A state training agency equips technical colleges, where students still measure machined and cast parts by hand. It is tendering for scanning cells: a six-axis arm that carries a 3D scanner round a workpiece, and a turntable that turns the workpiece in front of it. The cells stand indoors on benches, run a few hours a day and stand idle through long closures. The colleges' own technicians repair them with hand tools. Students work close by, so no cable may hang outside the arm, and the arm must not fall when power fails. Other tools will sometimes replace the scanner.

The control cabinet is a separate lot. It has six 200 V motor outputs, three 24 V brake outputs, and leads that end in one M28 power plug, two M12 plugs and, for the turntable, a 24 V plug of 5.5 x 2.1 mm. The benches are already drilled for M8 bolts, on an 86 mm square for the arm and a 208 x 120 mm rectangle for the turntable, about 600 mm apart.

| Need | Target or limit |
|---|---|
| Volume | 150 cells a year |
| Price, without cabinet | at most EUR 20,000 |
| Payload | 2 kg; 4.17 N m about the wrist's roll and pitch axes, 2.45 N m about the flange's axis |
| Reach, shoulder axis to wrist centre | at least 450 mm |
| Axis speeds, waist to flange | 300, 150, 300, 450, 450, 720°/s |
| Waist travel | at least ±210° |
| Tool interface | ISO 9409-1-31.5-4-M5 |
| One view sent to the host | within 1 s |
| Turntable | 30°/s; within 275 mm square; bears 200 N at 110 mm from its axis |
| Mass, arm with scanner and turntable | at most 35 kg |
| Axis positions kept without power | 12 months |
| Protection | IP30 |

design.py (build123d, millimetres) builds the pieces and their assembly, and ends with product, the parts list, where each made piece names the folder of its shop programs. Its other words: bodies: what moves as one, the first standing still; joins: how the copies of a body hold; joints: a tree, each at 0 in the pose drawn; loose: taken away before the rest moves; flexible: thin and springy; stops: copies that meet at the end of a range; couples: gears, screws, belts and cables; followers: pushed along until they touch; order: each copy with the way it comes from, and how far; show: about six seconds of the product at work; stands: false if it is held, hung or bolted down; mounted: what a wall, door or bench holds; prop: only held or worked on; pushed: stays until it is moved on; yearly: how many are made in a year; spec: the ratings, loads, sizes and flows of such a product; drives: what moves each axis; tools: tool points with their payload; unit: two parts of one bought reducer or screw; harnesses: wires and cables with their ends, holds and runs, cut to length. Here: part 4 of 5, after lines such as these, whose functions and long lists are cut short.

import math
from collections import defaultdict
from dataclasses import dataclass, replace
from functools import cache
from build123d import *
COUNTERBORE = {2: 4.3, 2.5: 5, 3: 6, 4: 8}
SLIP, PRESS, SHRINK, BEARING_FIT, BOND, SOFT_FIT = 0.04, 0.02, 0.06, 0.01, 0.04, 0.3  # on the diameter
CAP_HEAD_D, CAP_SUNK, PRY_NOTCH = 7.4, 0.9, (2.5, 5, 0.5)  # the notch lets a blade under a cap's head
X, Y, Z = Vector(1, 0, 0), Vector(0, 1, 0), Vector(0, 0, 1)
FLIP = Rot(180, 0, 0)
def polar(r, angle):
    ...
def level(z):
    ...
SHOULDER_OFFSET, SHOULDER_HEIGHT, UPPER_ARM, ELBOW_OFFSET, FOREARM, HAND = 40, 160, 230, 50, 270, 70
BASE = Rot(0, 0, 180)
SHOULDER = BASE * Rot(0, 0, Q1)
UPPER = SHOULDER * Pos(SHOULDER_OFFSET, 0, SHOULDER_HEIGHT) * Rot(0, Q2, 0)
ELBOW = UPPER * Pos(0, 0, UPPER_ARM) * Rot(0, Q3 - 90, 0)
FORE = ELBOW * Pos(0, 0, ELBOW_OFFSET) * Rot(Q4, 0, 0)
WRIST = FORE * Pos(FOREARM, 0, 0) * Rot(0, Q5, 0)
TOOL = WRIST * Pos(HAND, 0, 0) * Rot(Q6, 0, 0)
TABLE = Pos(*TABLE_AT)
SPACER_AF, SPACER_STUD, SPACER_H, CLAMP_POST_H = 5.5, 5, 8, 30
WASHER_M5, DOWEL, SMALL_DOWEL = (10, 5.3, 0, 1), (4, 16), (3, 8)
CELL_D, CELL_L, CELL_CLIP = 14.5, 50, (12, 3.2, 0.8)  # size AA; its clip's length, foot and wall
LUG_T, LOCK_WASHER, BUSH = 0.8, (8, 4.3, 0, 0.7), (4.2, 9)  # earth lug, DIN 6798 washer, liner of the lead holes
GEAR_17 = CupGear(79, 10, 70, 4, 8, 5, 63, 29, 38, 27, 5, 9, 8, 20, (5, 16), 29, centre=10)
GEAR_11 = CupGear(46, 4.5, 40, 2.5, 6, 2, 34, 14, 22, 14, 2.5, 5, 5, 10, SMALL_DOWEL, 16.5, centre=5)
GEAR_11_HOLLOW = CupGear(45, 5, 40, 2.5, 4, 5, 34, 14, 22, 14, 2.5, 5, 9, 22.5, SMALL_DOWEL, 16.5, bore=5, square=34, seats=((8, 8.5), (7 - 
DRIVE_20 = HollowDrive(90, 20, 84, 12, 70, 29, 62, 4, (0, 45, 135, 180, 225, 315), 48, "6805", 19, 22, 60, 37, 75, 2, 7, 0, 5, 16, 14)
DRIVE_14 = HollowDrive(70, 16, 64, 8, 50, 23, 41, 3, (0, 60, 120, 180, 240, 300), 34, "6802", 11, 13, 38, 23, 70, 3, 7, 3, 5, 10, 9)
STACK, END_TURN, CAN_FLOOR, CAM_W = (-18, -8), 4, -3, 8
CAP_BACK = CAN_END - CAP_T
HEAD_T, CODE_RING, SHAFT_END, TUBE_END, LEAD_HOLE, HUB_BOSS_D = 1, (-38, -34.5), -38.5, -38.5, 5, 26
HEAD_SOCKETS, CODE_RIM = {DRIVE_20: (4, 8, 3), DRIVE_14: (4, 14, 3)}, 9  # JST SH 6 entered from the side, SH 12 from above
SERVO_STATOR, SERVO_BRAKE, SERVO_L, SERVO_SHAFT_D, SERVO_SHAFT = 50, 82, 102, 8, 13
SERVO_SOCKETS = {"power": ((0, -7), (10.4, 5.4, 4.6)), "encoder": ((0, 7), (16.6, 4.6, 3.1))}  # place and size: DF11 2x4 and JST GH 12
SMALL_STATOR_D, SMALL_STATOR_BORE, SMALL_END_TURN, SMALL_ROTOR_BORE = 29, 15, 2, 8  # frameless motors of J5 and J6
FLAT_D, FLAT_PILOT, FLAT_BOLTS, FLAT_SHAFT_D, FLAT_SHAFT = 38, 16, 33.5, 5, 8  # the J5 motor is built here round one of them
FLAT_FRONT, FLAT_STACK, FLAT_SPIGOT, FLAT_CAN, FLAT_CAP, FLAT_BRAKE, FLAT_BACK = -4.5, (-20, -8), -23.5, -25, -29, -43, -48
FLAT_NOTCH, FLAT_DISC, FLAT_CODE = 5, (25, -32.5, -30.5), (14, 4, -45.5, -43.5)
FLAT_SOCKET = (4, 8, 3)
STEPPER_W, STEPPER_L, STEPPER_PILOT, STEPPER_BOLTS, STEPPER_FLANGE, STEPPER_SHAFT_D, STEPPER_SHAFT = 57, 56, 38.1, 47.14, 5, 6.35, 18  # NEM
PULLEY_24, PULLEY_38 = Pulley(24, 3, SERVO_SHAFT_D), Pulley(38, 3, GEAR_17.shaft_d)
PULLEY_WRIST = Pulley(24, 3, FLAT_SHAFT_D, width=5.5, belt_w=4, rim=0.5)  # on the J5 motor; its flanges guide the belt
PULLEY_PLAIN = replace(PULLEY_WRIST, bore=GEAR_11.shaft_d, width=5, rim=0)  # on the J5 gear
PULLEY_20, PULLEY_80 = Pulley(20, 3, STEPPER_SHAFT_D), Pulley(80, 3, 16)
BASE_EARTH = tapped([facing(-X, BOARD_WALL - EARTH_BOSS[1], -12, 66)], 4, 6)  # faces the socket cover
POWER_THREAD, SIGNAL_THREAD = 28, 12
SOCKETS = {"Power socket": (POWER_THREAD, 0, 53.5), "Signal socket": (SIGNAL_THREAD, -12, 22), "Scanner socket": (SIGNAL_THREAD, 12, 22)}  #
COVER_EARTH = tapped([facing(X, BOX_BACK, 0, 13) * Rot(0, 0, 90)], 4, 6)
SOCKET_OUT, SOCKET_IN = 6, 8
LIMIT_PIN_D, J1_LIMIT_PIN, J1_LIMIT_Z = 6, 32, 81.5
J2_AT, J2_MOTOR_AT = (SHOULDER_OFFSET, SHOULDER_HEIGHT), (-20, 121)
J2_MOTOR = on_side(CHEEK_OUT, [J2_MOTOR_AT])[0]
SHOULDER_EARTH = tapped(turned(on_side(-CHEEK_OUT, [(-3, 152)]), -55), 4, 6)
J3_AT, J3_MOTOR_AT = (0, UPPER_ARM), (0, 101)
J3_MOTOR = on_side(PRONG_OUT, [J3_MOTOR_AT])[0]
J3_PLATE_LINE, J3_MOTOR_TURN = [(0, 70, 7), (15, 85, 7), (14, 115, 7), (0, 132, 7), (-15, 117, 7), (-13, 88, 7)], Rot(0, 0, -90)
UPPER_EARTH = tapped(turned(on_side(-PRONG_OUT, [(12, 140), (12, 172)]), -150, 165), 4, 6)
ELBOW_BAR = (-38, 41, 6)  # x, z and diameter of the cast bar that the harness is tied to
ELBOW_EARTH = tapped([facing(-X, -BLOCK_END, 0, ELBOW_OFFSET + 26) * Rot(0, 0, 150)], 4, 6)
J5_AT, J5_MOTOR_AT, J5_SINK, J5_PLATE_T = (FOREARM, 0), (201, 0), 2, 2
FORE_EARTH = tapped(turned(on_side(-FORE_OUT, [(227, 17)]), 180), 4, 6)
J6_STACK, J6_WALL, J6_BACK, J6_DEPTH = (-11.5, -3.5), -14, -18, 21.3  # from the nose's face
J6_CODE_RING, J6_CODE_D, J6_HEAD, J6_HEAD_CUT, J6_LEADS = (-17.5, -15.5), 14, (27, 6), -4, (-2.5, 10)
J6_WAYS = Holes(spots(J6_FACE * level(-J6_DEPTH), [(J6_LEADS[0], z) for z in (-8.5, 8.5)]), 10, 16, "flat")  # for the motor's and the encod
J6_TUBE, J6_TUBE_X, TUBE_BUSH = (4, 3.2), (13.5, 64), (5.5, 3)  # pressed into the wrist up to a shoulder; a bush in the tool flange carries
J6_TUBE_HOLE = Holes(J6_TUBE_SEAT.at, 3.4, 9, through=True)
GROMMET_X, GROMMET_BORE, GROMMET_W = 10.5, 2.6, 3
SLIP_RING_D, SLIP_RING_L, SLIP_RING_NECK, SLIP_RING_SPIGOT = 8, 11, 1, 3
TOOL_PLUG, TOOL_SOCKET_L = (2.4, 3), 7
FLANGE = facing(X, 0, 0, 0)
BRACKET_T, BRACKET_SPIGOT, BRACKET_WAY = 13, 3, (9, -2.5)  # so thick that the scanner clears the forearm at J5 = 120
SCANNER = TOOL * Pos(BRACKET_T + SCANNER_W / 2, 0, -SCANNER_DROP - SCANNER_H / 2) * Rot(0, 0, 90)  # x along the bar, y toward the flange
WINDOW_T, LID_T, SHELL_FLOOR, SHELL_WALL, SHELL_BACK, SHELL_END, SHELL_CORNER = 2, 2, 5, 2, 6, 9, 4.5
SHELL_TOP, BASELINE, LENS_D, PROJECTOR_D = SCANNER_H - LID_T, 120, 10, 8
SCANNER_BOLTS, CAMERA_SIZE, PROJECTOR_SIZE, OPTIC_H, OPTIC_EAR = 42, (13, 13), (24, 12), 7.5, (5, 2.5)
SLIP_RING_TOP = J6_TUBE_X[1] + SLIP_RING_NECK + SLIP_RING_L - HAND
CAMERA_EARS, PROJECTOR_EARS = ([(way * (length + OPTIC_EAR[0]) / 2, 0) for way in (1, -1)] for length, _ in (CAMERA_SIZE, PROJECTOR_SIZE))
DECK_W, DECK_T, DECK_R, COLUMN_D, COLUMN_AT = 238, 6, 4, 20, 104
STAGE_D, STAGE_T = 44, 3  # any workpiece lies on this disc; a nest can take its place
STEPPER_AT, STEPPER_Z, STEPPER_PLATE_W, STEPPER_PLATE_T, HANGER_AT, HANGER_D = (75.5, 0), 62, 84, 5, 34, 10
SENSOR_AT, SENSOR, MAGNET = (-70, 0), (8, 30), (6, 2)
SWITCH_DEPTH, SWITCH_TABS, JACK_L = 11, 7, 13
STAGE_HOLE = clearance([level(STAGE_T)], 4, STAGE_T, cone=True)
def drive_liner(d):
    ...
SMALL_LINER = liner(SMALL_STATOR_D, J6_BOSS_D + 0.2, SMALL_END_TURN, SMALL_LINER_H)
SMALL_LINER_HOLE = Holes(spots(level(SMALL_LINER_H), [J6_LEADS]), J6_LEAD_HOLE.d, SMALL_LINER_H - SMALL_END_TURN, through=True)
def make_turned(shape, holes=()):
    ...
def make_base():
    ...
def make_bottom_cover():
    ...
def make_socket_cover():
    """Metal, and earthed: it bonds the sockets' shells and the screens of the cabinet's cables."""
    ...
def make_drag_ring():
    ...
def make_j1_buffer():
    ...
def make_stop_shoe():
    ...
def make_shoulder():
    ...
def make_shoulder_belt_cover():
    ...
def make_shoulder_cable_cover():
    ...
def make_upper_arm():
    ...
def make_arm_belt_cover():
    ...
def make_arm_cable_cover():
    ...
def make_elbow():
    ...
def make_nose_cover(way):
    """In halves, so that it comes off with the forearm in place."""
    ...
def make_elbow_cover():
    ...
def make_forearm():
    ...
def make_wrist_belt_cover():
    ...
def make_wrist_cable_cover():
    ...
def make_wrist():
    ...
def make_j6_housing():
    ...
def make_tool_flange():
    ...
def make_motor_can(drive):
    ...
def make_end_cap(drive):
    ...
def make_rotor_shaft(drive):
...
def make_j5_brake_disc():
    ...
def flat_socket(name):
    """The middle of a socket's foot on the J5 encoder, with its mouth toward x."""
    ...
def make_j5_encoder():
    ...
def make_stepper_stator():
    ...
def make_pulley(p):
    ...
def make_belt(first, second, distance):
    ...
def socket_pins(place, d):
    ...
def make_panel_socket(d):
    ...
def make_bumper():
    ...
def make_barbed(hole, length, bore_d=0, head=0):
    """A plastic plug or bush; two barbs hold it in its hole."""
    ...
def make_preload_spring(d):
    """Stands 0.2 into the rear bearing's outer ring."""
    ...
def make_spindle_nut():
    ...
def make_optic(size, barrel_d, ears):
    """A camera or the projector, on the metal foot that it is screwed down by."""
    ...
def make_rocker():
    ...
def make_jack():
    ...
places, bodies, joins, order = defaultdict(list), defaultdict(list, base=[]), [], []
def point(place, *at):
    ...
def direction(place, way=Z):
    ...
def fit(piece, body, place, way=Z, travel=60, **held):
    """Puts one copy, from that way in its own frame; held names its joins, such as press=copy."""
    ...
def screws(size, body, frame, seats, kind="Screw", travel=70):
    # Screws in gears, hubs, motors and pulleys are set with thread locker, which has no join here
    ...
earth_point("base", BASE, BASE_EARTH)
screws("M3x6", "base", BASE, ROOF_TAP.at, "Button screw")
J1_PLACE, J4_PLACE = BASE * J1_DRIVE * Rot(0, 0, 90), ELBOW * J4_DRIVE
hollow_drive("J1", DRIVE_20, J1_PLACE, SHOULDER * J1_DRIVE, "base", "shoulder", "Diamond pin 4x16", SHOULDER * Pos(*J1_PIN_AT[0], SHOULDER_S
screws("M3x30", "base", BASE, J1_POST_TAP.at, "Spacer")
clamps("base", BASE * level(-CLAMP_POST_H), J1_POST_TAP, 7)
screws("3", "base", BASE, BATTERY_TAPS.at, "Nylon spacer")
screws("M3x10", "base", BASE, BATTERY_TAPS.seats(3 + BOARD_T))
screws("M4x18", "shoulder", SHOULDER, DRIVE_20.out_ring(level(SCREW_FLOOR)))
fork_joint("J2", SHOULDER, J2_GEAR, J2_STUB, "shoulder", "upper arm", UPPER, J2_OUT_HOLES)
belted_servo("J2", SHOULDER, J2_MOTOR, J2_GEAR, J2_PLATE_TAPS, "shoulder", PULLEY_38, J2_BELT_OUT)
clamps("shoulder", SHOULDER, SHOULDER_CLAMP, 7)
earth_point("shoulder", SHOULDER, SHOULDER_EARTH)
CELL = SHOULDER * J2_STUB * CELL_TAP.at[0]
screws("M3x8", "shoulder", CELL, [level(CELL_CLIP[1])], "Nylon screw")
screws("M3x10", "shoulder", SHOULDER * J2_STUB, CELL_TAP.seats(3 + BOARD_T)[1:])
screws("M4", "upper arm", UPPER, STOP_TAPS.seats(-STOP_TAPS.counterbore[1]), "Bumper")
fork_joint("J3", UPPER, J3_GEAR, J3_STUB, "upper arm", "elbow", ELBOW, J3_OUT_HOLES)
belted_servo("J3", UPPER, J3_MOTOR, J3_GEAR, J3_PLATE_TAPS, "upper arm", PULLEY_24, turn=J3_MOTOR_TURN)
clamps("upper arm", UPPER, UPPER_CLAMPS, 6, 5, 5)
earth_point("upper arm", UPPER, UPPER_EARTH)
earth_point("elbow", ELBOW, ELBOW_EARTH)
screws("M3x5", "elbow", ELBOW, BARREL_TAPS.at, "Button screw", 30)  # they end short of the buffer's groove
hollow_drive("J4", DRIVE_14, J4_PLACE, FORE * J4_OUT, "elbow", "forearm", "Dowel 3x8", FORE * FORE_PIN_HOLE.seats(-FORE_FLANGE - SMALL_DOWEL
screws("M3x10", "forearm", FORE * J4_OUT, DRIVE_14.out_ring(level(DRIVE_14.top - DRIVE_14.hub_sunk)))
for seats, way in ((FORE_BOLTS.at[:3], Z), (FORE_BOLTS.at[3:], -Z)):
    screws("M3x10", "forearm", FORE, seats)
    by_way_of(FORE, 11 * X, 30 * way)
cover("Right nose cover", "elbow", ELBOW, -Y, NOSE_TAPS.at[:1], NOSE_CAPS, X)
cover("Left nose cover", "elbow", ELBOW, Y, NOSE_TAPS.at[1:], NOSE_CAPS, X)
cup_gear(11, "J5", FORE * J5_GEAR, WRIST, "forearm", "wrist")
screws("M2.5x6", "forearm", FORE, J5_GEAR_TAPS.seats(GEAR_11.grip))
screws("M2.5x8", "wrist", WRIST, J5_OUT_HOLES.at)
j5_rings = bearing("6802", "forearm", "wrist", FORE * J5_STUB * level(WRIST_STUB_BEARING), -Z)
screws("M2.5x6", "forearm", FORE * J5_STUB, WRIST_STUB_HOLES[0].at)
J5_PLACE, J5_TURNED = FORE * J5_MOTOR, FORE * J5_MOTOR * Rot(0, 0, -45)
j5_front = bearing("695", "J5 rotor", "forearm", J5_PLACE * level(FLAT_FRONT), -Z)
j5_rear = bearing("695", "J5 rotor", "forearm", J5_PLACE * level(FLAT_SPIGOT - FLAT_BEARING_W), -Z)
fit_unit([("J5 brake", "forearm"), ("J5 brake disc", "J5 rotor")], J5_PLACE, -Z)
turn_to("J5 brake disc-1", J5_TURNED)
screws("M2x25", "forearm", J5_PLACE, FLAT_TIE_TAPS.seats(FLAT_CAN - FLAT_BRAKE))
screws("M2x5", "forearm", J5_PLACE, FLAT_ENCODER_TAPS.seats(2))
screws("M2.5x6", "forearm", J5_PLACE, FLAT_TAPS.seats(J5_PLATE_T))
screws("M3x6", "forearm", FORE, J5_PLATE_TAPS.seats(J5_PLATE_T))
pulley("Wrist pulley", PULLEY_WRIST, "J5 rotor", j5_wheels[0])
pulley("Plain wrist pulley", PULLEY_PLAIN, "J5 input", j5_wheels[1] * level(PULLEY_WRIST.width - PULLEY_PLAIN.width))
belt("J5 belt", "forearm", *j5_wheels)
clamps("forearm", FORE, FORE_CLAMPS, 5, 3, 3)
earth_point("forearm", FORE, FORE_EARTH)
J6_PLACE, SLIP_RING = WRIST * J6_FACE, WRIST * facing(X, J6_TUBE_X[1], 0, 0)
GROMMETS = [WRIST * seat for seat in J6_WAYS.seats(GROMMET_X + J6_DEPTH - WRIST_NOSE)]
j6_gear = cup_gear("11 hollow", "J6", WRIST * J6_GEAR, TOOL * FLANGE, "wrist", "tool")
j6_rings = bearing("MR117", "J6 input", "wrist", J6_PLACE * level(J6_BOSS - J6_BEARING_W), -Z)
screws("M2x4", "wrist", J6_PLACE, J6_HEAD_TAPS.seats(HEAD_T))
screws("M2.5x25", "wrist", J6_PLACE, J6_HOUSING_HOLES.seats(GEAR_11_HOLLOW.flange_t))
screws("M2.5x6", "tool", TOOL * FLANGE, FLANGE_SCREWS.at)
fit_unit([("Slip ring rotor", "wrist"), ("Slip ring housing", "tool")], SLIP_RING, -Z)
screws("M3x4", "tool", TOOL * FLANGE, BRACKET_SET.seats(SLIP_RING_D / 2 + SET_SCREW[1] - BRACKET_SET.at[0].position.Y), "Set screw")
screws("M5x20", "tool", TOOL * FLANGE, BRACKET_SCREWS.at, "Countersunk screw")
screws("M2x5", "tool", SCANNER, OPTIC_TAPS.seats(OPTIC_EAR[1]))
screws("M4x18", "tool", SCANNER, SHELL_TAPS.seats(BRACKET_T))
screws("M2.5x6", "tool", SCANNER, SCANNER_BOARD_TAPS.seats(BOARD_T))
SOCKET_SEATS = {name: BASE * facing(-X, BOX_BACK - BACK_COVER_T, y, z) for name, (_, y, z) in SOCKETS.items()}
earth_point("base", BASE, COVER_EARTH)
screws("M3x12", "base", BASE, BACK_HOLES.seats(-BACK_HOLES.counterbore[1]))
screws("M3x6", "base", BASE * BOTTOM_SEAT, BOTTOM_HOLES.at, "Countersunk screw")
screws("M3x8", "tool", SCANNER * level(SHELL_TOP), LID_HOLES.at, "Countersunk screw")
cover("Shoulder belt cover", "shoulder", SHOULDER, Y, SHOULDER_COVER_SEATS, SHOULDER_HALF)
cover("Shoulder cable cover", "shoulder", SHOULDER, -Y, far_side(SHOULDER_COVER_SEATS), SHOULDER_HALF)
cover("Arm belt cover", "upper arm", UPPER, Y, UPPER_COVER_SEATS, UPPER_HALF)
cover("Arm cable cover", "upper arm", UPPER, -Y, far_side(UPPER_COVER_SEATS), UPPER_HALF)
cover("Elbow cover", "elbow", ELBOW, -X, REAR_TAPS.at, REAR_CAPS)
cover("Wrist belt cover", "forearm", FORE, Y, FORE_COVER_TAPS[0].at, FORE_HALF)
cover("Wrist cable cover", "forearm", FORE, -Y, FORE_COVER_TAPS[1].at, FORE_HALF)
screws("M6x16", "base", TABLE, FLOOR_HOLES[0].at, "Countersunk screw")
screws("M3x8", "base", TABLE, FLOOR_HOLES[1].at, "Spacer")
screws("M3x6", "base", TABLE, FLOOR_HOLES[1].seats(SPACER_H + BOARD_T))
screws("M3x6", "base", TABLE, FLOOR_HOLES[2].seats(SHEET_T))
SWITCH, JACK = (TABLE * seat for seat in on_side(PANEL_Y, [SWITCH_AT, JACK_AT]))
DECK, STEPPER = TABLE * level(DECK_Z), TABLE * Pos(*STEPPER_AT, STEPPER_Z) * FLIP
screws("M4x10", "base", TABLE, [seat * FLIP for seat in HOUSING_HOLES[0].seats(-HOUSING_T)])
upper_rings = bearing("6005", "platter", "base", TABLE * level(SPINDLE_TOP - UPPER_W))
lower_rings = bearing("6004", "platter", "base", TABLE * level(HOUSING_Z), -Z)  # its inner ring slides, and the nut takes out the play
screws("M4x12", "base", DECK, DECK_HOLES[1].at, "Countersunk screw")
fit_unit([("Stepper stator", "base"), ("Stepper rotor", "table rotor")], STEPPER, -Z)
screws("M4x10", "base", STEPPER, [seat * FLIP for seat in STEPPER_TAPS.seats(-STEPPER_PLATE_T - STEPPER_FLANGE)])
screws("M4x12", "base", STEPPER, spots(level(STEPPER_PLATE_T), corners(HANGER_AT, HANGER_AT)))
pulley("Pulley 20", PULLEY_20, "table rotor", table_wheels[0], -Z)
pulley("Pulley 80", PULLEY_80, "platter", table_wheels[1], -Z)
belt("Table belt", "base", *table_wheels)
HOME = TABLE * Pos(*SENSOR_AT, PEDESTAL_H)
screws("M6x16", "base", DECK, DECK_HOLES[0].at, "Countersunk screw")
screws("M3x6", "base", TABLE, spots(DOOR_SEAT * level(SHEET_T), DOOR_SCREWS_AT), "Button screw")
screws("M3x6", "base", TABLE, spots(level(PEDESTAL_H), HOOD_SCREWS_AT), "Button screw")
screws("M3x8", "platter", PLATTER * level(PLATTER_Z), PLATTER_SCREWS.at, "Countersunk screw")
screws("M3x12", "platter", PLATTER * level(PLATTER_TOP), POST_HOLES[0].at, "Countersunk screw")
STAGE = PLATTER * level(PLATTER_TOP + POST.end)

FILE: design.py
fit("Stage", "platter", STAGE)
screws("M4x12", "platter", STAGE, STAGE_HOLE.at, "Countersunk screw")
fit("Workpiece", "workpiece", STAGE * level(STAGE_T))

# ================================================================ wiring
# The cabinet (left out) holds the six servo stages, the brake outputs and the two-channel stop circuit. A stop takes away
# the motors' power and all three 24 V rails, so the brakes close, the stages short the windings, and the laser and the table go dead.
#   200 V servo stages, power socket: J1 1.5 A; J2 and J3 0.8 A; J4 and J5 0.5 A; J6 0.35 A; peaks three times that
#   24 V brake outputs, power socket: J2, J3 and J5, 0.3 A each, and each behind its own 0.5 A fuse
#   24 V 0.1 A, signal socket, fused 0.5 A: the battery board makes 5 V of it for the six encoders, which hang in one chain
#     on a screened RS-485 pair, terminated in the cabinet and in the J6 head; the cell feeds their counters through the fuse,
#     resistor and diode of the cell board beside it
#   24 V 0.2 A, scanner socket, fused 0.5 A: scanner board, with a screened USB 2.0 pair, through the tool socket and the slip ring at J6
#   24 V 1.5 A, jack of the turntable: switch, table board with its 2 A fuse, its stepper driver, and at 5 V the home sensor
# Earth: an AWG20 wire runs from lug to lug on base, shoulder, upper arm, elbow and forearm, through no motor plug;
# each motor has a spur from its link's lug, and the socket cover has a pin of its own.
# All single wires have 600 V PTFE, and empty cavities or a plug of its own part each brake from the phases.
# The wires cross J1 to J4 greased, in a slack braid. At J1 they coil round the axis in the base's pan: the coil winds and unwinds, and so
# shares the travel with the stretch that twists in the tube. At J5 they loop round the stub in the same way.
# The arm has two looms, made and tested on the bench, which plug together under the arm's cable cover. Their housings pass every tube and stub.
MOTORS = {"J1": (24, 1.5), "J2": (26, 0.8), "J3": (26, 0.8), "J4": (26, 0.5), "J5": (26, 0.5), "J6": (28, 0.35)}  # AWG, amps
BRAKED, ENCODER_AMPS, SCANNER_AMPS = ("J2", "J3", "J5"), 0.06, 0.2
PAIR_MM2 = {1.4: 0.05, 1.2: 0.03}  # screened pairs, by their diameter
EARTHS = {"base": BASE * BASE_EARTH.at[0], "shoulder": SHOULDER * SHOULDER_EARTH.at[0], "upper arm": UPPER * UPPER_EARTH.at[0], "link": UPPER * UPPER_EARTH.at[1],
          "elbow": ELBOW * ELBOW_EARTH.at[0], "forearm": FORE * FORE_EARTH.at[0], "cover": BASE * COVER_EARTH.at[0]}
INLINE = {"J1 power": ("base", BASE, "DF11 2x2", (-45, 8, 33), Z),  # behind the socket cover
          "roll link": ("upper arm", UPPER, "DF11 2x3", (-13, -65.5, 157), X), "pitch link": ("upper arm", UPPER, "DF11 2x4", (-25, -65, 157), X),  # under the arm cable cover
          "encoder link": ("upper arm", UPPER, "PicoBlade 6", (-13, -58.7, 157), X), "scanner link": ("upper arm", UPPER, "PicoBlade 5", (-25, -58.7, 157), X),
          "J4 power": ("elbow", ELBOW, "JST SM 4", (-16, 15, 60), Y), "J4 encoder": ("elbow", ELBOW, "PicoBlade 12", (-20, -12, 62), Y),  # behind the elbow cover
          "J5 power": ("forearm", FORE, "DF11 2x2", (191, -28.5, -7), X), "J5 brake": ("forearm", FORE, "PicoBlade 2", (183, -28.5, -7), X),  # under the wrist cable cover
          "J6 power": ("forearm", FORE, "DF11 2x2", (220, -28.2, -12), Z), "scanner": ("forearm", FORE, "PicoBlade 5", (220, -27, 8.5), Z)}
LINKS = [name for name in INLINE if name.endswith("link")]
GENDER = "the loom has the sockets at J5 and the pins at J6"
J1_COIL = [(*polar(r, 225 + 45 * k), 6.5) for k, r in enumerate((36, 34, 32, 30, 28, 25, 21, 13))]


def end(on, by, frame, at, out, row=X, **more):
    return {"on": on, "by": by, "at": point(frame, *at), "out": direction(frame, out), "row": direction(frame, row), **more}


def hold(frame, at, along, **how):
    return {**how, "at": point(frame, *at), "along": direction(frame, along)}


def clamped(d, number):
    return hold(places[f"Cable clamp {d}"][number - 1], clamp_eye(d), Y, by=f"Cable clamp {d}-{number}")


def led(frame, *points):
    return [point(frame, *at) for at in points]


def panel_end(name, used):
    seat = SOCKET_SEATS[name] * level(-SOCKET_IN)
    pins = socket_pins(seat, SOCKETS[name][0])
    middle = sum((pins[k - 1].position for k in used), Vector()) / len(used)
    return end(f"{name}-1", "solder", Location(middle, seat.orientation), (0, 0, 0), -Z, pins={str(k): point(pins[k - 1]) for k in used})


def earth_end(link):
    return end(f"Earth screw M4x6-{list(EARTHS).index(link) + 1}", "ring M4", EARTHS[link], (0, 0, LOCK_WASHER[-1]), X, Z)


def servo_ends(joint, on, back):
    return {f"{joint} {name}": end(on, by, back, (*SERVO_SOCKETS[name][0], 0), -Z) for name, by in (("power", "DF11 2x4"), ("encoder", "JST GH 12"))}


def stator_end(joint, d, place):
    return end(f"{joint} stator-1", "lead", place, (d.lead_r, 0, STACK[0] - END_TURN), -Z, Y, pitch=1)


def head_socket(d, place):
    return place * level(CAP_BACK) * FLIP * Pos(-d.head_r, 0)


def j5_encoder_end(name, **more):
    return end("J5 encoder-1", "JST SH 6", J5_PLACE * flat_socket(name), (FLAT_SOCKET[0] / 2, 0, -FLAT_SOCKET[2] / 2), X, Y, keyed="both sockets carry the same bus", **more)


def inline(name, out, mate, **more):
    body, frame, by, at, row = INLINE[name]
    return {"body": body, "by": by, "at": point(frame, *at), "out": direction(frame, out), "row": direction(frame, row), "mates": mate, **more}


def flex(size, colour):
    return f"AWG{size} PTFE flex 600 V {colour}"


def phase_wires(joint, source, pins, target, first=1):
    size, amps = MOTORS[joint]
    return [[f"{joint} {net}", f"{source}.{pin}", f"{target}.{first + k}", flex(size, colour), amps] for (k, net, colour), pin in zip(((0, "U", "red"), (1, "V", "white"), (2, "W", "black")), pins)]


def brake_wires(joint, source, pins, target, first=7):
    return [[f"{joint} {net}", f"{source}.{pin}", f"{target}.{first + k}", flex(28, colour), 0.3] for (k, net, colour), pin in zip(((0, "brake+", "yellow"), (1, "brake-", "blue")), pins)]


def earth_wire(source, target, size=20):
    return ["PE", source, target, flex(size, "green-yellow")]


def encoder_wires(source, first, target, to, count, size=28):
    """Supply and back-up for that many encoders."""
    amps = round(count * ENCODER_AMPS, 2)
    cores = (("+5V", flex(size, "orange"), amps), ("GND", flex(size, "grey"), amps), ("BAT", flex(30, "pink"), 0.001))
    return [[net, f"{source}.{first + k}", f"{target}.{to + k}", wire, load] for k, (net, wire, load) in enumerate(cores)]


def supply_wires(source, target, amps, size=28, plus="+24V"):
    return [[net, f"{source}.{k}", f"{target}.{k}", flex(size, colour), amps] for k, (net, colour) in enumerate(((plus, "red"), ("GND", "black")), 1)]


def data_pair(name, source, first, target, to, d=1.4):
    cores = ((f"{name}_A", "white"), (f"{name}_B", "blue"), ("SCREEN", "screen"))
    return {"kind": f"2x{PAIR_MM2[d]} screened twisted pair robot cable", "d": d, "from": source, "to": target, "cores": [[net, str(first + k), str(to + k), colour, 0.03] for k, (net, colour) in enumerate(cores)]}

def arm_wires():
    pins, wires = iter(range(4, 25)), []
    for joint, plug, first in (("J2", "J2 power", 1), ("J3", "J3 power", 1), ("J4", "roll link", 1), ("J5", "pitch link", 1), ("J6", "roll link", 4)):
        wires += phase_wires(joint, "power", pins, plug, first) + (brake_wires(joint, "power", pins, plug) if joint in BRAKED else [])
    lugs = [f"{link} earth.1" for link in list(EARTHS)[:3]]
    wires += [earth_wire(a, b) for a, b in zip(["power.26", *lugs], lugs)] + [earth_wire(lugs[k - 1], f"J{k} power.4", 24) for k in (2, 3)]
    plus, ground, back_up = encoder_wires("board", 1, "J2 encoder", 1, 5)
    for first, (net, source, target, *wire) in ((1, ground), (3, back_up)):
        wires += [[net, source, f"cell board.{first}", *wire], [net, f"cell board.{first + 1}", target, *wire]]
    wires += [plus, *encoder_wires("J2 encoder", 7, "J3 encoder", 1, 4), *encoder_wires("J3 encoder", 7, "encoder link", 1, 3)]
    return wires + supply_wires("scanner socket", "scanner link", SCANNER_AMPS)


def forearm_wires():
    wires = [earth_wire("link earth.1", "elbow earth.1"), earth_wire("elbow earth.1", "forearm earth.1"), *brake_wires("J5", "pitch link", (7, 8), "J5 brake", 1)]
    for joint, plug, pins, lug in (("J4", "roll link", (1, 2, 3), "elbow"), ("J5", "pitch link", (1, 2, 3), "forearm"), ("J6", "roll link", (4, 5, 6), "forearm")):
        wires += [*phase_wires(joint, plug, pins, f"{joint} power"), earth_wire(f"{lug} earth.1", f"{joint} power.4", 24)]
    return wires + encoder_wires("encoder link", 1, "J4 encoder", 1, 3) + encoder_wires("J4 encoder", 7, "J5 encoder", 1, 2) + supply_wires("scanner link", "scanner", SCANNER_AMPS)


def j5_loop(y, *radii):
    return led(FORE, *((FOREARM + x, y, z) for x, z in (polar(r, 90 - 45 * k) for k, r in enumerate(radii))))


def braided(*via):
    return {"via": list(via), "cover": "braid"}


def camera_tail(number, way):
    x = (BASELINE + CAMERA_SIZE[0]) / 2
    return {"name": f"Camera {number}", "after": "Scanner window-1",
            "ends": {"camera": end(f"Camera-{number}", "lead", SCANNER, (way * x, 0, 11), way * X, Y), "board": {"board": "Scanner board-1", "ref": f"J{number + 1}"}},
            "runs": [["camera", 24, *led(SCANNER, (way * (x + 4), 0, 13.5), (way * x, 0, 16)), "board"]],
            "cables": [{"kind": "FFC 8-way 0.5 pitch", "from": "camera", "to": "board", "amps": 0.15}]}


harnesses = [
    {"name": "J1 motor", "after": "Battery board-1",
     "ends": {"stator": stator_end("J1", DRIVE_20, J1_PLACE), "plug": inline("J1 power", Y, "J1 feed.plug", fitted_in_place=True)},
     "runs": [{"via": ["plug", 70, *led(BASE, (-35, 19, 30), (-24, 31, 22), (-9, 32, 17.5)), "stator"], "cover": "twisted"}],
     "wires": phase_wires("J1", "plug", range(1, 4), "stator")},
    {"name": "J1 feed", "after": "Scanner window-1",
     "ends": {"plug": inline("J1 power", -Y, "J1 motor.plug"), "power": panel_end("Power socket", range(1, 4))},
     "runs": [{"via": ["power", 95, *led(BASE, (-66, 16, 42), (-62, 15, 24), (-52, 4, 24), (-43, -6, 26)), "plug"], "cover": "twisted"}],
     "wires": phase_wires("J1", "power", range(1, 4), "plug")},
    {"name": "J1 encoder", "after": "Battery board-1",
     "ends": {"head": end("J1 encoder head-1", "JST SH 6", head_socket(DRIVE_20, J1_PLACE), (-HEAD_SOCKETS[DRIVE_20][0] / 2, 0, HEAD_SOCKETS[DRIVE_20][2] / 2), -X, Y),
              "board": {"board": "Battery board-1", "ref": "J3"}},
     "runs": [["head", 85, *led(BASE, (-8, -37, 18), (-27, -29, 18), (-48, -14, 17)), "board"]],
     "wires": encoder_wires("board", 1, "head", 1, 1), "cables": [data_pair("ENC", "board", 4, "head", 4, 1.2)]},
    {"name": "Cover earth", "after": f"Earth screw M4x6-{len(EARTHS)}",
     "ends": {"power": panel_end("Power socket", [25]), "lug": earth_end("cover")},
     "runs": [["power", 42, *led(BASE, (-70, 3, 48)), "lug"]],
     "wires": [earth_wire("power.25", "lug.1")]},
    {"name": "Encoder feed", "after": "Scanner window-1",
     "ends": {"signal": panel_end("Signal socket", range(1, 6)), "board": {"board": "Battery board-1", "ref": "J1"}},
     "runs": [["signal", 72, *led(BASE, (-58, -16, 23), (-46, -13, 22), (-51, -9, 13), (-58, -3, 16)), "board"]],
     "wires": supply_wires("signal", "board", 0.1, plus="VIN"), "cables": [data_pair("ENC", "signal", 3, "board", 3)]},
    {"name": "Cell", "after": "Cell board-1",
     "ends": {"cell": end("Back-up cell-1", "lead", CELL, (CELL_L / 2 - 5, CELL_D / 2, CELL_CLIP[1] + CELL_D / 2), Y, pitch=1), "board": {"board": "Cell board-1", "ref": "J1"}},
     "runs": [["cell", 24, "board"]],
     "wires": supply_wires("cell", "board", 0.001, plus="CELL")},
    {"name": "J4 motor", "after": "@J4 drive",
     "ends": {"stator": stator_end("J4", DRIVE_14, J4_PLACE), "plug": inline("J4 power", X, "Forearm.J4 power", fitted_in_place=True)},
     "runs": [["plug", 23, "stator"]],
     "wires": [*phase_wires("J4", "plug", range(1, 4), "stator"), earth_wire("plug.4", "stator.4", 26)]},
    {"name": "J4 encoder", "after": "@J4 drive",
     "ends": {"head": end("J4 encoder head-1", "JST SH 12", head_socket(DRIVE_14, J4_PLACE), (0, 0, HEAD_SOCKETS[DRIVE_14][2]), Z, Y, after="J4 code ring-1"),
              "plug": inline("J4 encoder", X, "Forearm.J4 encoder")},
     "runs": [["plug", 33, "head"]],
     "wires": encoder_wires("plug", 1, "head", 1, 3) + encoder_wires("plug", 7, "head", 7, 2),
     "cables": [data_pair("ENC", "plug", first, "head", first, 1.2) for first in (4, 10)]},
    {"name": "J5 motor", "after": "J5 stator-1",
     "ends": {"stator": end("J5 stator-1", "lead", J5_PLACE, (1.5 - SMALL_STATOR_D / 2, 0, FLAT_STACK[0] - 1.5), -X, Y, pitch=0.9),
              "plug": inline("J5 power", -Z, "Forearm.J5 power", keyed=GENDER)},
     "runs": [["plug", 60, *led(FORE, (183, -28, -18), (176, -22, -11), (175, -8, -8), (178, 2, -2)), "stator"]],
     "wires": [*phase_wires("J5", "plug", range(1, 4), "stator"), earth_wire("plug.4", "stator.4", 26)]},
    {"name": "J5 brake", "after": "J5 brake-1",
     "ends": {"brake": end("J5 brake-1", "lead", J5_PLACE * Rot(0, 0, 150), (FLAT_D / 2, 0, FLAT_BRAKE + 5), X, Y, pitch=0.9), "plug": inline("J5 brake", -Z, "Forearm.J5 brake")},
     "runs": [["plug", 28, *led(FORE, (181, -27, -15), (179, -21, -13)), "brake"]],
     "wires": brake_wires("J5", "plug", (1, 2), "brake", 1)},
    {"name": "J6 motor", "after": "@J6 drive",
     "ends": {"plug": inline("J6 power", X, "Forearm.J6 power", keyed=GENDER, fitted_in_place=True),
              "stator": end("J6 stator-1", "lead", J6_PLACE, (J6_LEADS[0], -J6_LEADS[1], J6_STACK[0] - SMALL_END_TURN), -Z, pitch=0.9)},
     "holds": {"cheek": clamped(3, 2), "wrist": hold(GROMMETS[0], (0, 0, GROMMET_W / 2), Z, by="Grommet-1")},
     "runs": [["plug", 23, "cheek"],
              ["cheek", 112, *led(FORE, (257, -29, -6), (260, -29, 6)), *j5_loop(-29, 11, 11, 10, 8), *led(FORE, (271, -21, -2.5)), *led(WRIST, (-1, -12, -2.5), (2, -4, -7)), "wrist"], ["wrist", 13.5, "stator"]],
     "wires": [*phase_wires("J6", "plug", range(1, 4), "stator"), earth_wire("plug.4", "stator.4", 24)]},
    {"name": "J6 encoder", "after": "@J6 drive",
     "ends": {"J5 encoder": j5_encoder_end("out", fitted_in_place=True), "head": end("J6 encoder head-1", "lead", J6_PLACE, (J6_LEADS[0], J6_WAYS.at[1].position.Z, J6_BACK - HEAD_T), -Z, pitch=0.5)},
     "holds": {"cheek": clamped(3, 1), "wrist": hold(GROMMETS[1], (0, 0, GROMMET_W / 2), Z, by="Grommet-2")},
     "runs": [["J5 encoder", 38, *led(FORE, (222, -27, 0.5), (234, -27, 9)), "cheek"],
              ["cheek", 140, *j5_loop(-30, 18, 19, 19, 18, 16, 12), *led(FORE, (267, -21, 1)), *led(WRIST, (-2, -12, 3), (2, -4, 7)), "wrist"], ["wrist", 9, "head"]],
     "wires": encoder_wires("J5 encoder", 1, "head", 1, 1, 30), "cables": [data_pair("ENC", "J5 encoder", 4, "head", 4, 1.2)]},
    {"name": "Wrist", "after": "@tube with socket",
     "ends": {"plug": inline("scanner", X, "Forearm.scanner", fitted_in_place=True), "socket": end("Tool socket-1", "lead", SLIP_RING, (0, 0, -SLIP_RING_SPIGOT - TOOL_SOCKET_L), -Z, pitch=0.5)},
     "holds": {"cheek": clamped(3, 1), "tube": hold(WRIST, (GROMMET_X + GROMMET_W / 2, 0, 0), X, by="Cable sleeve-1")},
     "runs": [["plug", 24.5, "cheek"],
              ["cheek", 118, *j5_loop(-30, 15, 16, 16, 15, 11), *led(FORE, (269, -21, -1)), *led(WRIST, (0, -12, 0), (3, -3, 0)), "tube"], ["tube", 43, "socket"]],
     "wires": supply_wires("plug", "socket", SCANNER_AMPS, 30), "cables": [data_pair("SCAN", "plug", 3, "socket", 3, 1.2)]},
    {"name": "Scanner", "after": "Scanner window-1",
     "ends": {"slip ring": end("Slip ring housing-1", "lead", TOOL * FLANGE, (0, BRACKET_WAY[1], SLIP_RING_TOP), Z, pitch=0.7), "board": {"board": "Scanner board-1", "ref": "J1", "fitted_in_place": True}},
     "runs": [["slip ring", 34, *led(SCANNER, (0, 12, 18.5), (0, 4, 18.5), (7, -3, 18)), "board"]],
     "wires": supply_wires("slip ring", "board", SCANNER_AMPS, 30), "cables": [data_pair("SCAN", "slip ring", 3, "board", 3, 1.2)]},
    camera_tail(1, -1),
    camera_tail(2, 1),
    {"name": "Projector", "after": "Scanner window-1",
     "ends": {"projector": end("Projector-1", "lead", SCANNER, (-9, -PROJECTOR_SIZE[1] / 2, 9.5), -Y, pitch=0.8), "board": {"board": "Scanner board-1", "ref": "J4"}},
     "runs": [["projector", 17, *led(SCANNER, (-9, -10.3, 13), (-8.5, -8, 16.5)), "board"]],
     "wires": [[net, f"projector.{k}", f"board.{k}", flex(32, colour), amps]
               for k, (net, colour, amps) in enumerate((("+5V", "red", 0.2), ("LASER", "white", 0.01), ("MIRROR", "yellow", 0.01), ("PHASE", "blue", 0.01), ("GND", "black", 0.2)), 1)]},
    {"name": "Arm", "after": "Scanner window-1",
     "ends": {"power": panel_end("Power socket", [*range(4, 25), 26]), "scanner socket": panel_end("Scanner socket", range(1, 6)),
              "board": {"board": "Battery board-1", "ref": "J2"}, "cell board": {"board": "Cell board-1", "ref": "J2"},
              **{f"{link} earth": earth_end(link) for link in list(EARTHS)[:3]},
              **servo_ends("J2", "Servo encoder-1", SHOULDER * J2_MOTOR * level(-SERVO_L)),
              **servo_ends("J3", "Servo encoder-2", UPPER * J3_MOTOR * J3_MOTOR_TURN * level(-SERVO_L)),
              **{name: inline(name, -Z, f"Forearm.{name}") for name in LINKS}},
     "holds": {"fan": hold(BASE, (-56, 12, 12), X), "base": clamped(7, 1), "shoulder": clamped(7, 2), "arm foot": clamped(6, 1), "arm middle": clamped(5, 1)},
     "runs": [["power", 95, *led(BASE, (-68, 2, 48), (-68, -5, 34), (-66, 0, 20), (-65, 9, 13)), "fan", 22, "base"],
              ["scanner socket", 76, *led(BASE, (-58, 16, 24), (-46, 12, 25), (-52, 4, 19), (-62, 6, 13)), "fan"],
              ["board", 38, *led(BASE, (-56, 13, 17), (-47, 10, 10)), "base"],
              ["fan", 90, *led(BASE, (-67, 13, 20), (-67, 10, 36), (-65, 8, 58), (-62, 8, 65)), "base earth"],
              braided("base", 355, *led(BASE, *J1_COIL, (-3, -1, 9), (0, 0, 16), (0, 0, 26)), *led(SHOULDER, (0, 0, 90), (4, -3, 103), (7, -16, 109), (7, -42, 108), (9, -53, 112)), "shoulder"),
              ["shoulder", 65, *led(SHOULDER, (9, -62, 141), (-8, -67, 140), (-18, -64, 130)), "J2 power"],
              ["shoulder", 65, *led(SHOULDER, (6, -63, 110), (-8, -67, 107), (-18, -63, 112)), "J2 encoder"],
              ["shoulder", 24, "shoulder earth"],
              ["shoulder", 28, "cell board"],
              braided("shoulder", 232, *led(SHOULDER, (24, -65, 143), (36, -62, 157), (40, -46, 160)), *led(UPPER, (0, -25, 0), (1, -11, 10), (3, -8, 35), (3, -14, 59), (3, -35, 66), (3, -54, 65)), "arm foot"),
              braided("arm foot", 63, *led(UPPER, (-14, -61, 98)), "arm middle"),
              ["arm foot", 35, *led(UPPER, (7, -66, 88), (7, -62, 100)), "J3 encoder"],
              ["arm foot", 39, *led(UPPER, (1, -60, 90), (-6, -57, 99)), "J3 power"],
              ["arm foot", 66, *led(UPPER, (17, -60, 100)), "upper arm earth"],
              *(["arm middle", 29, name] for name in LINKS)],
     "wires": arm_wires(),
     "cables": [data_pair("ENC", "board", 4, "J2 encoder", 4), data_pair("ENC", "J2 encoder", 10, "J3 encoder", 4), data_pair("ENC", "J3 encoder", 10, "encoder link", 4),
                data_pair("SCAN", "scanner socket", 3, "scanner link", 3)]},
    {"name": "Forearm", "after": "Scanner window-1",
     "ends": {**{name: inline(name, Z, f"Arm.{name}") for name in LINKS}, **{f"{link} earth": earth_end(link) for link in list(EARTHS)[3:6]},
              "J4 power": inline("J4 power", -X, "J4 motor.plug"), "J4 encoder": inline("J4 encoder", -X, "J4 encoder.plug"),
              "J5 power": inline("J5 power", Z, "J5 motor.plug", keyed=GENDER), "J5 brake": inline("J5 brake", Z, "J5 brake.plug"), "J5 encoder": j5_encoder_end("in"),
              "J6 power": inline("J6 power", -X, "J6 motor.plug", keyed=GENDER), "scanner": inline("scanner", -X, "Wrist.plug")},
     "holds": {"arm top": clamped(5, 2), "elbow": hold(ELBOW, (ELBOW_BAR[0], -9, ELBOW_BAR[1] + 5.8), Y, tie="Elbow-1"), "forearm": clamped(5, 3)},
     "runs": [*([name, 29, "arm top"] for name in LINKS),
              ["link earth", 26, "arm top"],
              braided("arm top", 166, *led(UPPER, (-7, -65, 208), (0, -62, 226), (0, -48, 230)), *led(ELBOW, (0, -30, 0), (-7, -17, 7), (-20, -20, 29), (-34, -23, 43)), "elbow"),
              ["elbow", 45, *led(ELBOW, (-42, 6, 53), (-38, 14, 59)), "J4 power"],
              ["elbow", 50, *led(ELBOW, (-42, 2, 54), (-38, -7, 62)), "J4 encoder"],
              ["elbow", 44, *led(ELBOW, (-44, -20, 54), (-45, -18, 65)), "elbow earth"],
              braided("elbow", 266, *led(ELBOW, (-30, 4, 48), (-4, 0, 50)), *led(FORE, (100, 0, 0), (150, -2, 1), (171, -8, 3), (177, -21, 6)), "forearm"),
              ["forearm", 30, *led(FORE, (194, -30.5, 14), (192, -30, 6)), "J5 power"],
              ["forearm", 33, *led(FORE, (193, -30.5, 13), (185, -30, 3)), "J5 brake"],
              ["forearm", 21.5, "J5 encoder"],
              ["forearm", 52, *led(FORE, (198, -30.5, 14), (203, -30.5, -7)), "J6 power"],
              ["forearm", 34, *led(FORE, (198, -29, 17), (208, -28, 11)), "scanner"],
              ["forearm", 32, *led(FORE, (200, -26, 20)), "forearm earth"]],
     "wires": forearm_wires(),
     "cables": [data_pair("ENC", "encoder link", 4, "J4 encoder", 4), data_pair("ENC", "J4 encoder", 10, "J5 encoder", 4), data_pair("SCAN", "scanner link", 3, "scanner", 3)]},
    {"name": "Table supply", "after": "Nut M8x1-1",
     "ends": {"jack": end("Jack-1", "solder", JACK, (0, 0, -JACK_L), -Z, pitch=3), "board": {"board": "Table board-1", "ref": "J1"},
              "switch": end("Switch-1", "spade 4.8", SWITCH, (0, 0, -SWITCH_DEPTH - 1), -Z, pitch=SWITCH_TABS)},
     "holds": {"fan": hold(TABLE, (-18, 70, 46), X)},
     "runs": [["jack", 55, *led(TABLE, (-6, 88, 32), (-6, 74, 45)), "fan"], ["switch", 47, *led(TABLE, (-32, 76, 32), (-28, 70, 44)), "fan"], ["fan", 23, "board"]],
     "wires": [["+24V", "jack.1", "switch.1", "AWG22 red", 1.5], ["VIN", "switch.2", "board.1", "AWG22 red", 1.5], ["GND", "jack.2", "board.2", "AWG22 black", 1.5]]},
    {"name": "Table motor", "after": "@deck",
     "ends": {"motor": end("Stepper stator-1", "lead", STEPPER, (0, -STEPPER_W / 2, 8 - STEPPER_L), -Y, pitch=1.6), "board": {"board": "Table board-1", "ref": "J3"}},
     "holds": {"hanger": hold(TABLE, (STEPPER_AT[0] - HANGER_AT, HANGER_AT + HANGER_D / 2 + 2, 84), Z, tie="Hanger-2")},
     "runs": [{"via": ["motor", 65, *led(TABLE, (66, 46, 109), (46, 45, 102)), "hanger", 80, *led(TABLE, (26, 60, 56)), "board"], "cover": "twisted"}],
     "wires": [[net, f"motor.{k}", f"board.{k}", f"AWG22 {colour}", 1.5] for k, (net, colour) in enumerate((("B2", "blue"), ("B1", "red"), ("A1", "black"), ("A2", "green")), 1)]},
    {"name": "Home sensor", "after": "@deck",
     "ends": {"sensor": end("Home sensor-1", "lead", HOME, (0, 0, -SENSOR[1]), -Z, pitch=1.3), "board": {"board": "Table board-1", "ref": "J4"}},
     "holds": {name: hold(TABLE, (x, 26, DECK_T + 1.6), X, by="tape", on="Floor plate-1") for name, x in (("left", -40), ("right", 15))},
     "runs": [{"via": ["sensor", 115, *led(TABLE, (-68, 12, 35)), "left", 60, "right", 80, *led(TABLE, (34, 29, 20), (37, 42, 42)), "board"], "cover": "twisted"}],
     "wires": [[net, f"sensor.{k}", f"board.{k}", f"AWG26 {colour}", 0.01] for k, (net, colour) in enumerate((("+5V", "brown"), ("GND", "blue"), ("HOME", "black")), 1)]},
]


def placed(name, piece):
    return [place * piece for place in places[name]]


if __name__ == "__main__":
    assembly = Compound(children=[
        *placed("Base", make_base()),  # Base
        *placed("Cable clamp 6", make_cable_clamp(6)),  # Cable clamp 6
        *placed("Screw M3x6", make_screw(3, 6)),  # Screw M3x6
        *placed("Earth lock washer", make_ring(*LOCK_WASHER)),  # Earth lock washer
        *placed("Earth screw M4x6", make_screw(4, 6)),  # Earth screw M4x6
        *placed("J1 motor can", make_motor_can(DRIVE_20)),  # J1 motor can
        *placed("Bearing 6805 inner ring", make_inner_ring("6805")),  # Bearing 6805 inner ring
        *placed("Bearing 6805 outer ring", make_outer_ring("6805")),  # Bearing 6805 outer ring
        *placed("J1 stator", make_stator(DRIVE_20.stator_d, DRIVE_20.stator_bore, STACK, END_TURN)),  # J1 stator
        *placed("J1 stator liner", make_turned(drive_liner(DRIVE_20))),  # J1 stator liner
        *placed("J1 rotor shaft", make_rotor_shaft(DRIVE_20)),  # J1 rotor shaft
        *placed("J1 rotor", make_magnet_ring(DRIVE_20)),  # J1 rotor
        *placed("Lip seal 25", make_lip_seal(25)),  # Lip seal 25
        *placed("J1 preload spring", make_preload_spring(DRIVE_20)),  # J1 preload spring
        *placed("J1 end cap", make_end_cap(DRIVE_20)),  # J1 end cap
        *placed("Screw M2.5x10", make_screw(2.5, 10)),  # Screw M2.5x10
        *placed("Cable bush", make_barbed(LEAD_HOLE, BUSH[1], bore_d=BUSH[0])),  # Cable bush
        *placed("J1 encoder head", make_read_head(DRIVE_20)),  # J1 encoder head
        *placed("Screw M2x5", make_screw(2, 5)),  # Screw M2x5
        *placed("J1 code ring", make_code_ring(DRIVE_20)),  # J1 code ring
        *placed("J1 cable guard", make_cable_guard(DRIVE_20)),  # J1 cable guard
        *placed("Screw M2x8", make_screw(2, 8)),  # Screw M2x8
        *placed("O-ring 54", make_o_ring(54)),  # O-ring 54
        *placed("J1 wave generator", make_hat_cam(DRIVE_20)),  # J1 wave generator
        *placed("J1 flexspline", make_hat_flexspline(DRIVE_20)),  # J1 flexspline
        *placed("J1 circular spline", make_hat_spline(DRIVE_20)),  # J1 circular spline
        *placed("Screw M3x30", make_screw(3, 30)),  # Screw M3x30
        *placed("J1 output hub", make_output_hub(DRIVE_20)),  # J1 output hub
        *placed("Lip seal 22", make_lip_seal(DRIVE_20.track_d)),  # Lip seal 22
        *placed("J1 cable tube", make_cable_tube(DRIVE_20)),  # J1 cable tube
        *placed("Diamond pin 4x16", make_diamond_pin(*DOWEL)),  # Diamond pin 4x16
        *placed("J1 stop pin", make_pull_dowel(J1_LIMIT_PIN)),  # J1 stop pin
        *placed("J1 stop ring", make_drag_ring()),  # J1 stop ring
        *placed("J1 buffer", make_j1_buffer()),  # J1 buffer
        *placed("J1 stop shoe", make_stop_shoe()),  # J1 stop shoe
        *placed("Spacer M3x30", make_spacer(CLAMP_POST_H)),  # Spacer M3x30
        *placed("Cable clamp 7", make_cable_clamp(7)),  # Cable clamp 7
        *placed("Nylon spacer 3", make_ring(7, 3.2, 0, 3)),  # Nylon spacer 3
        *placed("Battery board", make_battery_board()),  # Battery board
        *placed("Screw M3x10", make_screw(3, 10)),  # Screw M3x10
        *placed("Shoulder", make_shoulder()),  # Shoulder
        *placed("Screw M4x18", make_screw(4, 18)),  # Screw M4x18
        *placed("Hole plug", make_barbed(COUNTERBORE[4], 3, head=10)),  # Hole plug
        *placed("Upper arm", make_upper_arm()),  # Upper arm
        *placed("Buffer", make_buffer("Buffer")),  # Buffer
        *placed("Short buffer", make_buffer("Short buffer")),  # Short buffer
        *placed("Dowel 10x16", make_dowel(10, 16)),  # Dowel 10x16
        *placed("Dowel 5x16", make_dowel(*GEAR_17.dowel)),  # Dowel 5x16
        *placed("Gear 17 circular spline", make_cup_housing(GEAR_17)),  # Gear 17 circular spline
        *placed("Gear 17 flexspline", make_cup_flexspline(GEAR_17)),  # Gear 17 flexspline
        *placed("Gear 17 wave generator", make_cup_cam(GEAR_17)),  # Gear 17 wave generator
        *placed("Screw M4x10", make_screw(4, 10)),  # Screw M4x10
        *placed("Screw M5x16", make_screw(5, 16)),  # Screw M5x16
        *placed("Washer M5", make_ring(*WASHER_M5)),  # Washer M5
        *placed("Button screw M4x12", make_screw(4, 12, "button")),  # Button screw M4x12
        *placed("Stub", make_stub()),  # Stub
        *placed("Stop dog", make_stop_dog()),  # Stop dog
        *placed("Bearing 6005 inner ring", make_inner_ring("6005")),  # Bearing 6005 inner ring
        *placed("Bearing 6005 outer ring", make_outer_ring("6005")),  # Bearing 6005 outer ring
        *placed("Screw M4x12", make_screw(4, 12)),  # Screw M4x12
        *placed("J2 motor plate", make_j2_motor_plate()),  # J2 motor plate
        *placed("Servo stator", make_servo_stator()),  # Servo stator
        *placed("Servo rotor", make_motor_rotor(SERVO_SHAFT_D, 18, SERVO_STATOR, SERVO_BRAKE + 6, SERVO_SHAFT)),  # Servo rotor
        *placed("Servo brake", make_servo_back(SERVO_STATOR, SERVO_BRAKE, SERVO_BRAKE - SERVO_STATOR)),  # Servo brake
        *placed("Servo encoder", make_servo_back(SERVO_BRAKE, SERVO_L, 7)),  # Servo encoder
        *placed("Button screw M4x10", make_screw(4, 10, "button")),  # Button screw M4x10

        *placed("Pulley 24", make_pulley(PULLEY_24)),  # Pulley 24
        *placed("Set screw M3x4", make_screw(3, 4, "set")),  # Set screw M3x4
        *placed("Pulley 38", make_pulley(PULLEY_38)),  # Pulley 38
        *placed("J2 belt", make_belt(PULLEY_24, PULLEY_38, math.dist(J2_AT, J2_MOTOR_AT))),  # J2 belt
        *placed("Cell clip", make_cell_clip()),  # Cell clip
        *placed("Nylon screw M3x8", make_screw(3, 8, "sunk")),  # Nylon screw M3x8
        *placed("Countersunk screw M3x6", make_screw(3, 6, "sunk")),  # Countersunk screw M3x6
        *placed("Back-up cell", make_cell()),  # Back-up cell
        *placed("Cell board", make_cell_board()),  # Cell board
        *placed("Bumper M4", make_bumper()),  # Bumper M4
        *placed("Elbow", make_elbow()),  # Elbow
        *placed("J3 motor plate", make_j3_motor_plate()),  # J3 motor plate
        *placed("J3 belt", make_belt(PULLEY_24, PULLEY_24, math.dist(J3_AT, J3_MOTOR_AT))),  # J3 belt
        *placed("Cable clamp 5", make_cable_clamp(5)),  # Cable clamp 5
        *placed("Button screw M3x5", make_screw(3, 5, "button")),  # Button screw M3x5
        *placed("J4 motor can", make_motor_can(DRIVE_14)),  # J4 motor can
        *placed("Bearing 6802 inner ring", make_inner_ring("6802")),  # Bearing 6802 inner ring
        *placed("Bearing 6802 outer ring", make_outer_ring("6802")),  # Bearing 6802 outer ring
        *placed("J4 stator", make_stator(DRIVE_14.stator_d, DRIVE_14.stator_bore, STACK, END_TURN)),  # J4 stator
        *placed("J4 stator liner", make_turned(drive_liner(DRIVE_14))),  # J4 stator liner
        *placed("J4 rotor shaft", make_rotor_shaft(DRIVE_14)),  # J4 rotor shaft
        *placed("J4 rotor", make_magnet_ring(DRIVE_14)),  # J4 rotor
        *placed("Lip seal 15", make_lip_seal(15)),  # Lip seal 15
        *placed("J4 preload spring", make_preload_spring(DRIVE_14)),  # J4 preload spring
        *placed("J4 end cap", make_end_cap(DRIVE_14)),  # J4 end cap
        *placed("J4 encoder head", make_read_head(DRIVE_14)),  # J4 encoder head
        *placed("J4 code ring", make_code_ring(DRIVE_14)),  # J4 code ring
        *placed("J4 cable guard", make_cable_guard(DRIVE_14)),  # J4 cable guard
        *placed("O-ring 40", make_o_ring(40)),  # O-ring 40
        *placed("J4 wave generator", make_hat_cam(DRIVE_14)),  # J4 wave generator
        *placed("J4 flexspline", make_hat_flexspline(DRIVE_14)),  # J4 flexspline
        *placed("J4 circular spline", make_hat_spline(DRIVE_14)),  # J4 circular spline
        *placed("Screw M3x25", make_screw(3, 25)),  # Screw M3x25
        *placed("J4 output hub", make_output_hub(DRIVE_14)),  # J4 output hub
        *placed("Lip seal 13", make_lip_seal(DRIVE_14.track_d)),  # Lip seal 13
        *placed("J4 cable tube", make_cable_tube(DRIVE_14)),  # J4 cable tube
        *placed("Screw M3x12", make_screw(3, 12)),  # Screw M3x12
        *placed("Hole cap 6", make_barbed(COUNTERBORE[3], 3, head=CAP_HEAD_D)),  # Hole cap 6
        *placed("Forearm", make_forearm()),  # Forearm
        *placed("Dowel 3x8", make_dowel(*SMALL_DOWEL)),  # Dowel 3x8
        *placed("Right nose cover", make_nose_cover(-1)),  # Right nose cover
        *placed("Left nose cover", make_nose_cover(1)),  # Left nose cover
        *placed("Dowel 5x8", make_dowel(5, 8)),  # Dowel 5x8
        *placed("Wrist", make_wrist()),  # Wrist
        *placed("Gear 11 circular spline", make_cup_housing(GEAR_11)),  # Gear 11 circular spline
        *placed("Gear 11 flexspline", make_cup_flexspline(GEAR_11)),  # Gear 11 flexspline
        *placed("Gear 11 wave generator", make_cup_cam(GEAR_11)),  # Gear 11 wave generator
        *placed("Screw M2.5x6", make_screw(2.5, 6)),  # Screw M2.5x6
        *placed("Screw M2.5x8", make_screw(2.5, 8)),  # Screw M2.5x8
        *placed("Wrist stub", make_wrist_stub()),  # Wrist stub
        *placed("J5 motor plate", make_j5_motor_plate()),  # J5 motor plate
        *placed("J5 motor can", make_j5_can()),  # J5 motor can
        *placed("Bearing 695 inner ring", make_inner_ring("695")),  # Bearing 695 inner ring
        *placed("Bearing 695 outer ring", make_outer_ring("695")),  # Bearing 695 outer ring
        *placed("J5 stator", make_stator(SMALL_STATOR_D, SMALL_STATOR_BORE, FLAT_STACK, SMALL_END_TURN)),  # J5 stator
        *placed("Wrist stator liner", make_turned(SMALL_LINER, [SMALL_LINER_HOLE])),  # Wrist stator liner
        *placed("J5 rotor shaft", make_j5_shaft()),  # J5 rotor shaft
        *placed("J5 rotor", make_small_rotor(FLAT_STACK, SMALL_ROTOR_BORE)),  # J5 rotor
        *placed("J5 end cap", make_j5_end_cap()),  # J5 end cap
        *placed("J5 brake", make_j5_brake()),  # J5 brake
        *placed("J5 brake disc", make_j5_brake_disc()),  # J5 brake disc
        *placed("Screw M2x25", make_screw(2, 25)),  # Screw M2x25
        *placed("J5 code ring", make_ring(*FLAT_CODE)),  # J5 code ring
        *placed("J5 encoder", make_j5_encoder()),  # J5 encoder
        *placed("Wrist pulley", make_pulley(PULLEY_WRIST)),  # Wrist pulley
        *placed("Plain wrist pulley", make_pulley(PULLEY_PLAIN)),  # Plain wrist pulley
        *placed("J5 belt", make_belt(PULLEY_WRIST, PULLEY_PLAIN, math.dist(J5_AT, J5_MOTOR_AT))),  # J5 belt
        *placed("Cable clamp 3", make_cable_clamp(3)),  # Cable clamp 3
        *placed("Grommet", make_ring(J6_WAYS.d + SOFT_FIT, GROMMET_BORE, 0, GROMMET_W)),  # Grommet
        *placed("Cable sleeve", make_ring(J6_TUBE_HOLE.d + SOFT_FIT, GROMMET_BORE, 0, GROMMET_W)),  # Cable sleeve
        *placed("J6 motor housing", make_j6_housing()),  # J6 motor housing
        *placed("J6 encoder head", make_j6_head()),  # J6 encoder head
        *placed("Screw M2x4", make_screw(2, 4)),  # Screw M2x4
        *placed("Screw M2.5x25", make_screw(2.5, 25)),  # Screw M2.5x25
        *placed("J6 stator", make_stator(SMALL_STATOR_D, SMALL_STATOR_BORE, J6_STACK, SMALL_END_TURN)),  # J6 stator
        *placed("Gear 11 hollow circular spline", make_cup_housing(GEAR_11_HOLLOW)),  # Gear 11 hollow circular spline
        *placed("Gear 11 hollow flexspline", make_cup_flexspline(GEAR_11_HOLLOW)),  # Gear 11 hollow flexspline
        *placed("Gear 11 hollow wave generator", make_cup_cam(GEAR_11_HOLLOW)),  # Gear 11 hollow wave generator
        *placed("J6 rotor", make_small_rotor(J6_STACK, SMALL_ROTOR_BORE + BOND, 0)),  # J6 rotor
        *placed("Bearing MR117 inner ring", make_inner_ring("MR117")),  # Bearing MR117 inner ring
        *placed("Bearing MR117 outer ring", make_outer_ring("MR117")),  # Bearing MR117 outer ring
        *placed("J6 code ring", make_ring(J6_CODE_D, GEAR_11_HOLLOW.seats[-1][0] + BOND, *J6_CODE_RING)),  # J6 code ring
        *placed("Tool flange", make_tool_flange()),  # Tool flange
        *placed("Wrist tube", make_wrist_tube()),  # Wrist tube
        *placed("Tool socket", make_tool_socket()),  # Tool socket
        *placed("Tube bush", make_ring(TUBE_BUSH[0] + PRESS, J6_TUBE[0] + SLIP, 0, TUBE_BUSH[1])),  # Tube bush
        *placed("Slip ring rotor", make_slip_ring_rotor()),  # Slip ring rotor
        *placed("Slip ring housing", make_slip_ring_housing()),  # Slip ring housing
        *placed("Dowel 5x10", make_dowel(5, 10)),  # Dowel 5x10
        *placed("Scanner bracket", make_scanner_bracket()),  # Scanner bracket
        *placed("Countersunk screw M5x20", make_screw(5, 20, "sunk")),  # Countersunk screw M5x20
        *placed("Scanner shell", make_scanner_shell()),  # Scanner shell
        *placed("Short cable bush", make_barbed(LEAD_HOLE, SHELL_BACK, bore_d=BUSH[0])),  # Short cable bush
        *placed("Scanner board", make_scanner_board()),  # Scanner board
        *placed("Camera", make_optic(CAMERA_SIZE, LENS_D, CAMERA_EARS)),  # Camera
        *placed("Projector", make_optic(PROJECTOR_SIZE, PROJECTOR_D, PROJECTOR_EARS)),  # Projector
        *placed("Scanner window", make_scanner_window()),  # Scanner window
        *placed("Socket cover", make_socket_cover()),  # Socket cover
        *placed("Power socket", make_panel_socket(POWER_THREAD)),  # Power socket
        *placed("Power socket nut", make_nut(POWER_THREAD, 32, 3)),  # Power socket nut
        *placed("Signal socket", make_panel_socket(SIGNAL_THREAD)),  # Signal socket
        *placed("Scanner socket", make_panel_socket(SIGNAL_THREAD)),  # Scanner socket
        *placed("Signal socket nut", make_nut(SIGNAL_THREAD, 15, 3)),  # Signal socket nut
        *placed("Bottom cover", make_bottom_cover()),  # Bottom cover
        *placed("Scanner lid", make_scanner_lid()),  # Scanner lid
        *placed("Countersunk screw M3x8", make_screw(3, 8, "sunk")),  # Countersunk screw M3x8
        *placed("Shoulder belt cover", make_shoulder_belt_cover()),  # Shoulder belt cover
        *placed("Shoulder cable cover", make_shoulder_cable_cover()),  # Shoulder cable cover
        *placed("Arm belt cover", make_arm_belt_cover()),  # Arm belt cover
        *placed("Arm cable cover", make_arm_cable_cover()),  # Arm cable cover
        *placed("Elbow cover", make_elbow_cover()),  # Elbow cover
        *placed("Wrist belt cover", make_wrist_belt_cover()),  # Wrist belt cover
        *placed("Wrist cable cover", make_wrist_cable_cover()),  # Wrist cable cover
        *placed("Floor plate", make_floor_plate()),  # Floor plate
        *placed("Column", make_column()),  # Column
        *placed("Countersunk screw M6x16", make_screw(6, 16, "sunk")),  # Countersunk screw M6x16
        *placed("Spacer M3x8", make_spacer(8)),  # Spacer M3x8
        *placed("Table board", make_table_board()),  # Table board
        *placed("Panel", make_panel()),  # Panel
        *placed("Switch", make_rocker()),  # Switch
        *placed("Jack", make_jack()),  # Jack
        *placed("Nut M8x1", make_nut(8, 13, 4)),  # Nut M8x1
        *placed("Deck plate", make_deck_plate()),  # Deck plate
        *placed("Spindle housing", make_spindle_housing()),  # Spindle housing
        *placed("Bearing 6004 inner ring", make_inner_ring("6004")),  # Bearing 6004 inner ring
        *placed("Bearing 6004 outer ring", make_outer_ring("6004")),  # Bearing 6004 outer ring
        *placed("Spindle", make_spindle()),  # Spindle
        *placed("Spindle nut", make_spindle_nut()),  # Spindle nut
        *placed("Hanger", make_hanger()),  # Hanger
        *placed("Countersunk screw M4x12", make_screw(4, 12, "sunk")),  # Countersunk screw M4x12
        *placed("Stepper plate", make_stepper_plate()),  # Stepper plate
        *placed("Stepper stator", make_stepper_stator()),  # Stepper stator
        *placed("Stepper rotor", make_motor_rotor(STEPPER_SHAFT_D, 32, STEPPER_L, STEPPER_L, STEPPER_SHAFT)),  # Stepper rotor
        *placed("Pulley 20", make_pulley(PULLEY_20)),  # Pulley 20
        *placed("Pulley 80", make_pulley(PULLEY_80)),  # Pulley 80
        *placed("Table belt", make_belt(PULLEY_20, PULLEY_80, math.hypot(*STEPPER_AT))),  # Table belt
        *placed("Home sensor", make_ring(SENSOR[0], 0, -SENSOR[1], 0)),  # Home sensor
        *placed("Hood", make_hood()),  # Hood
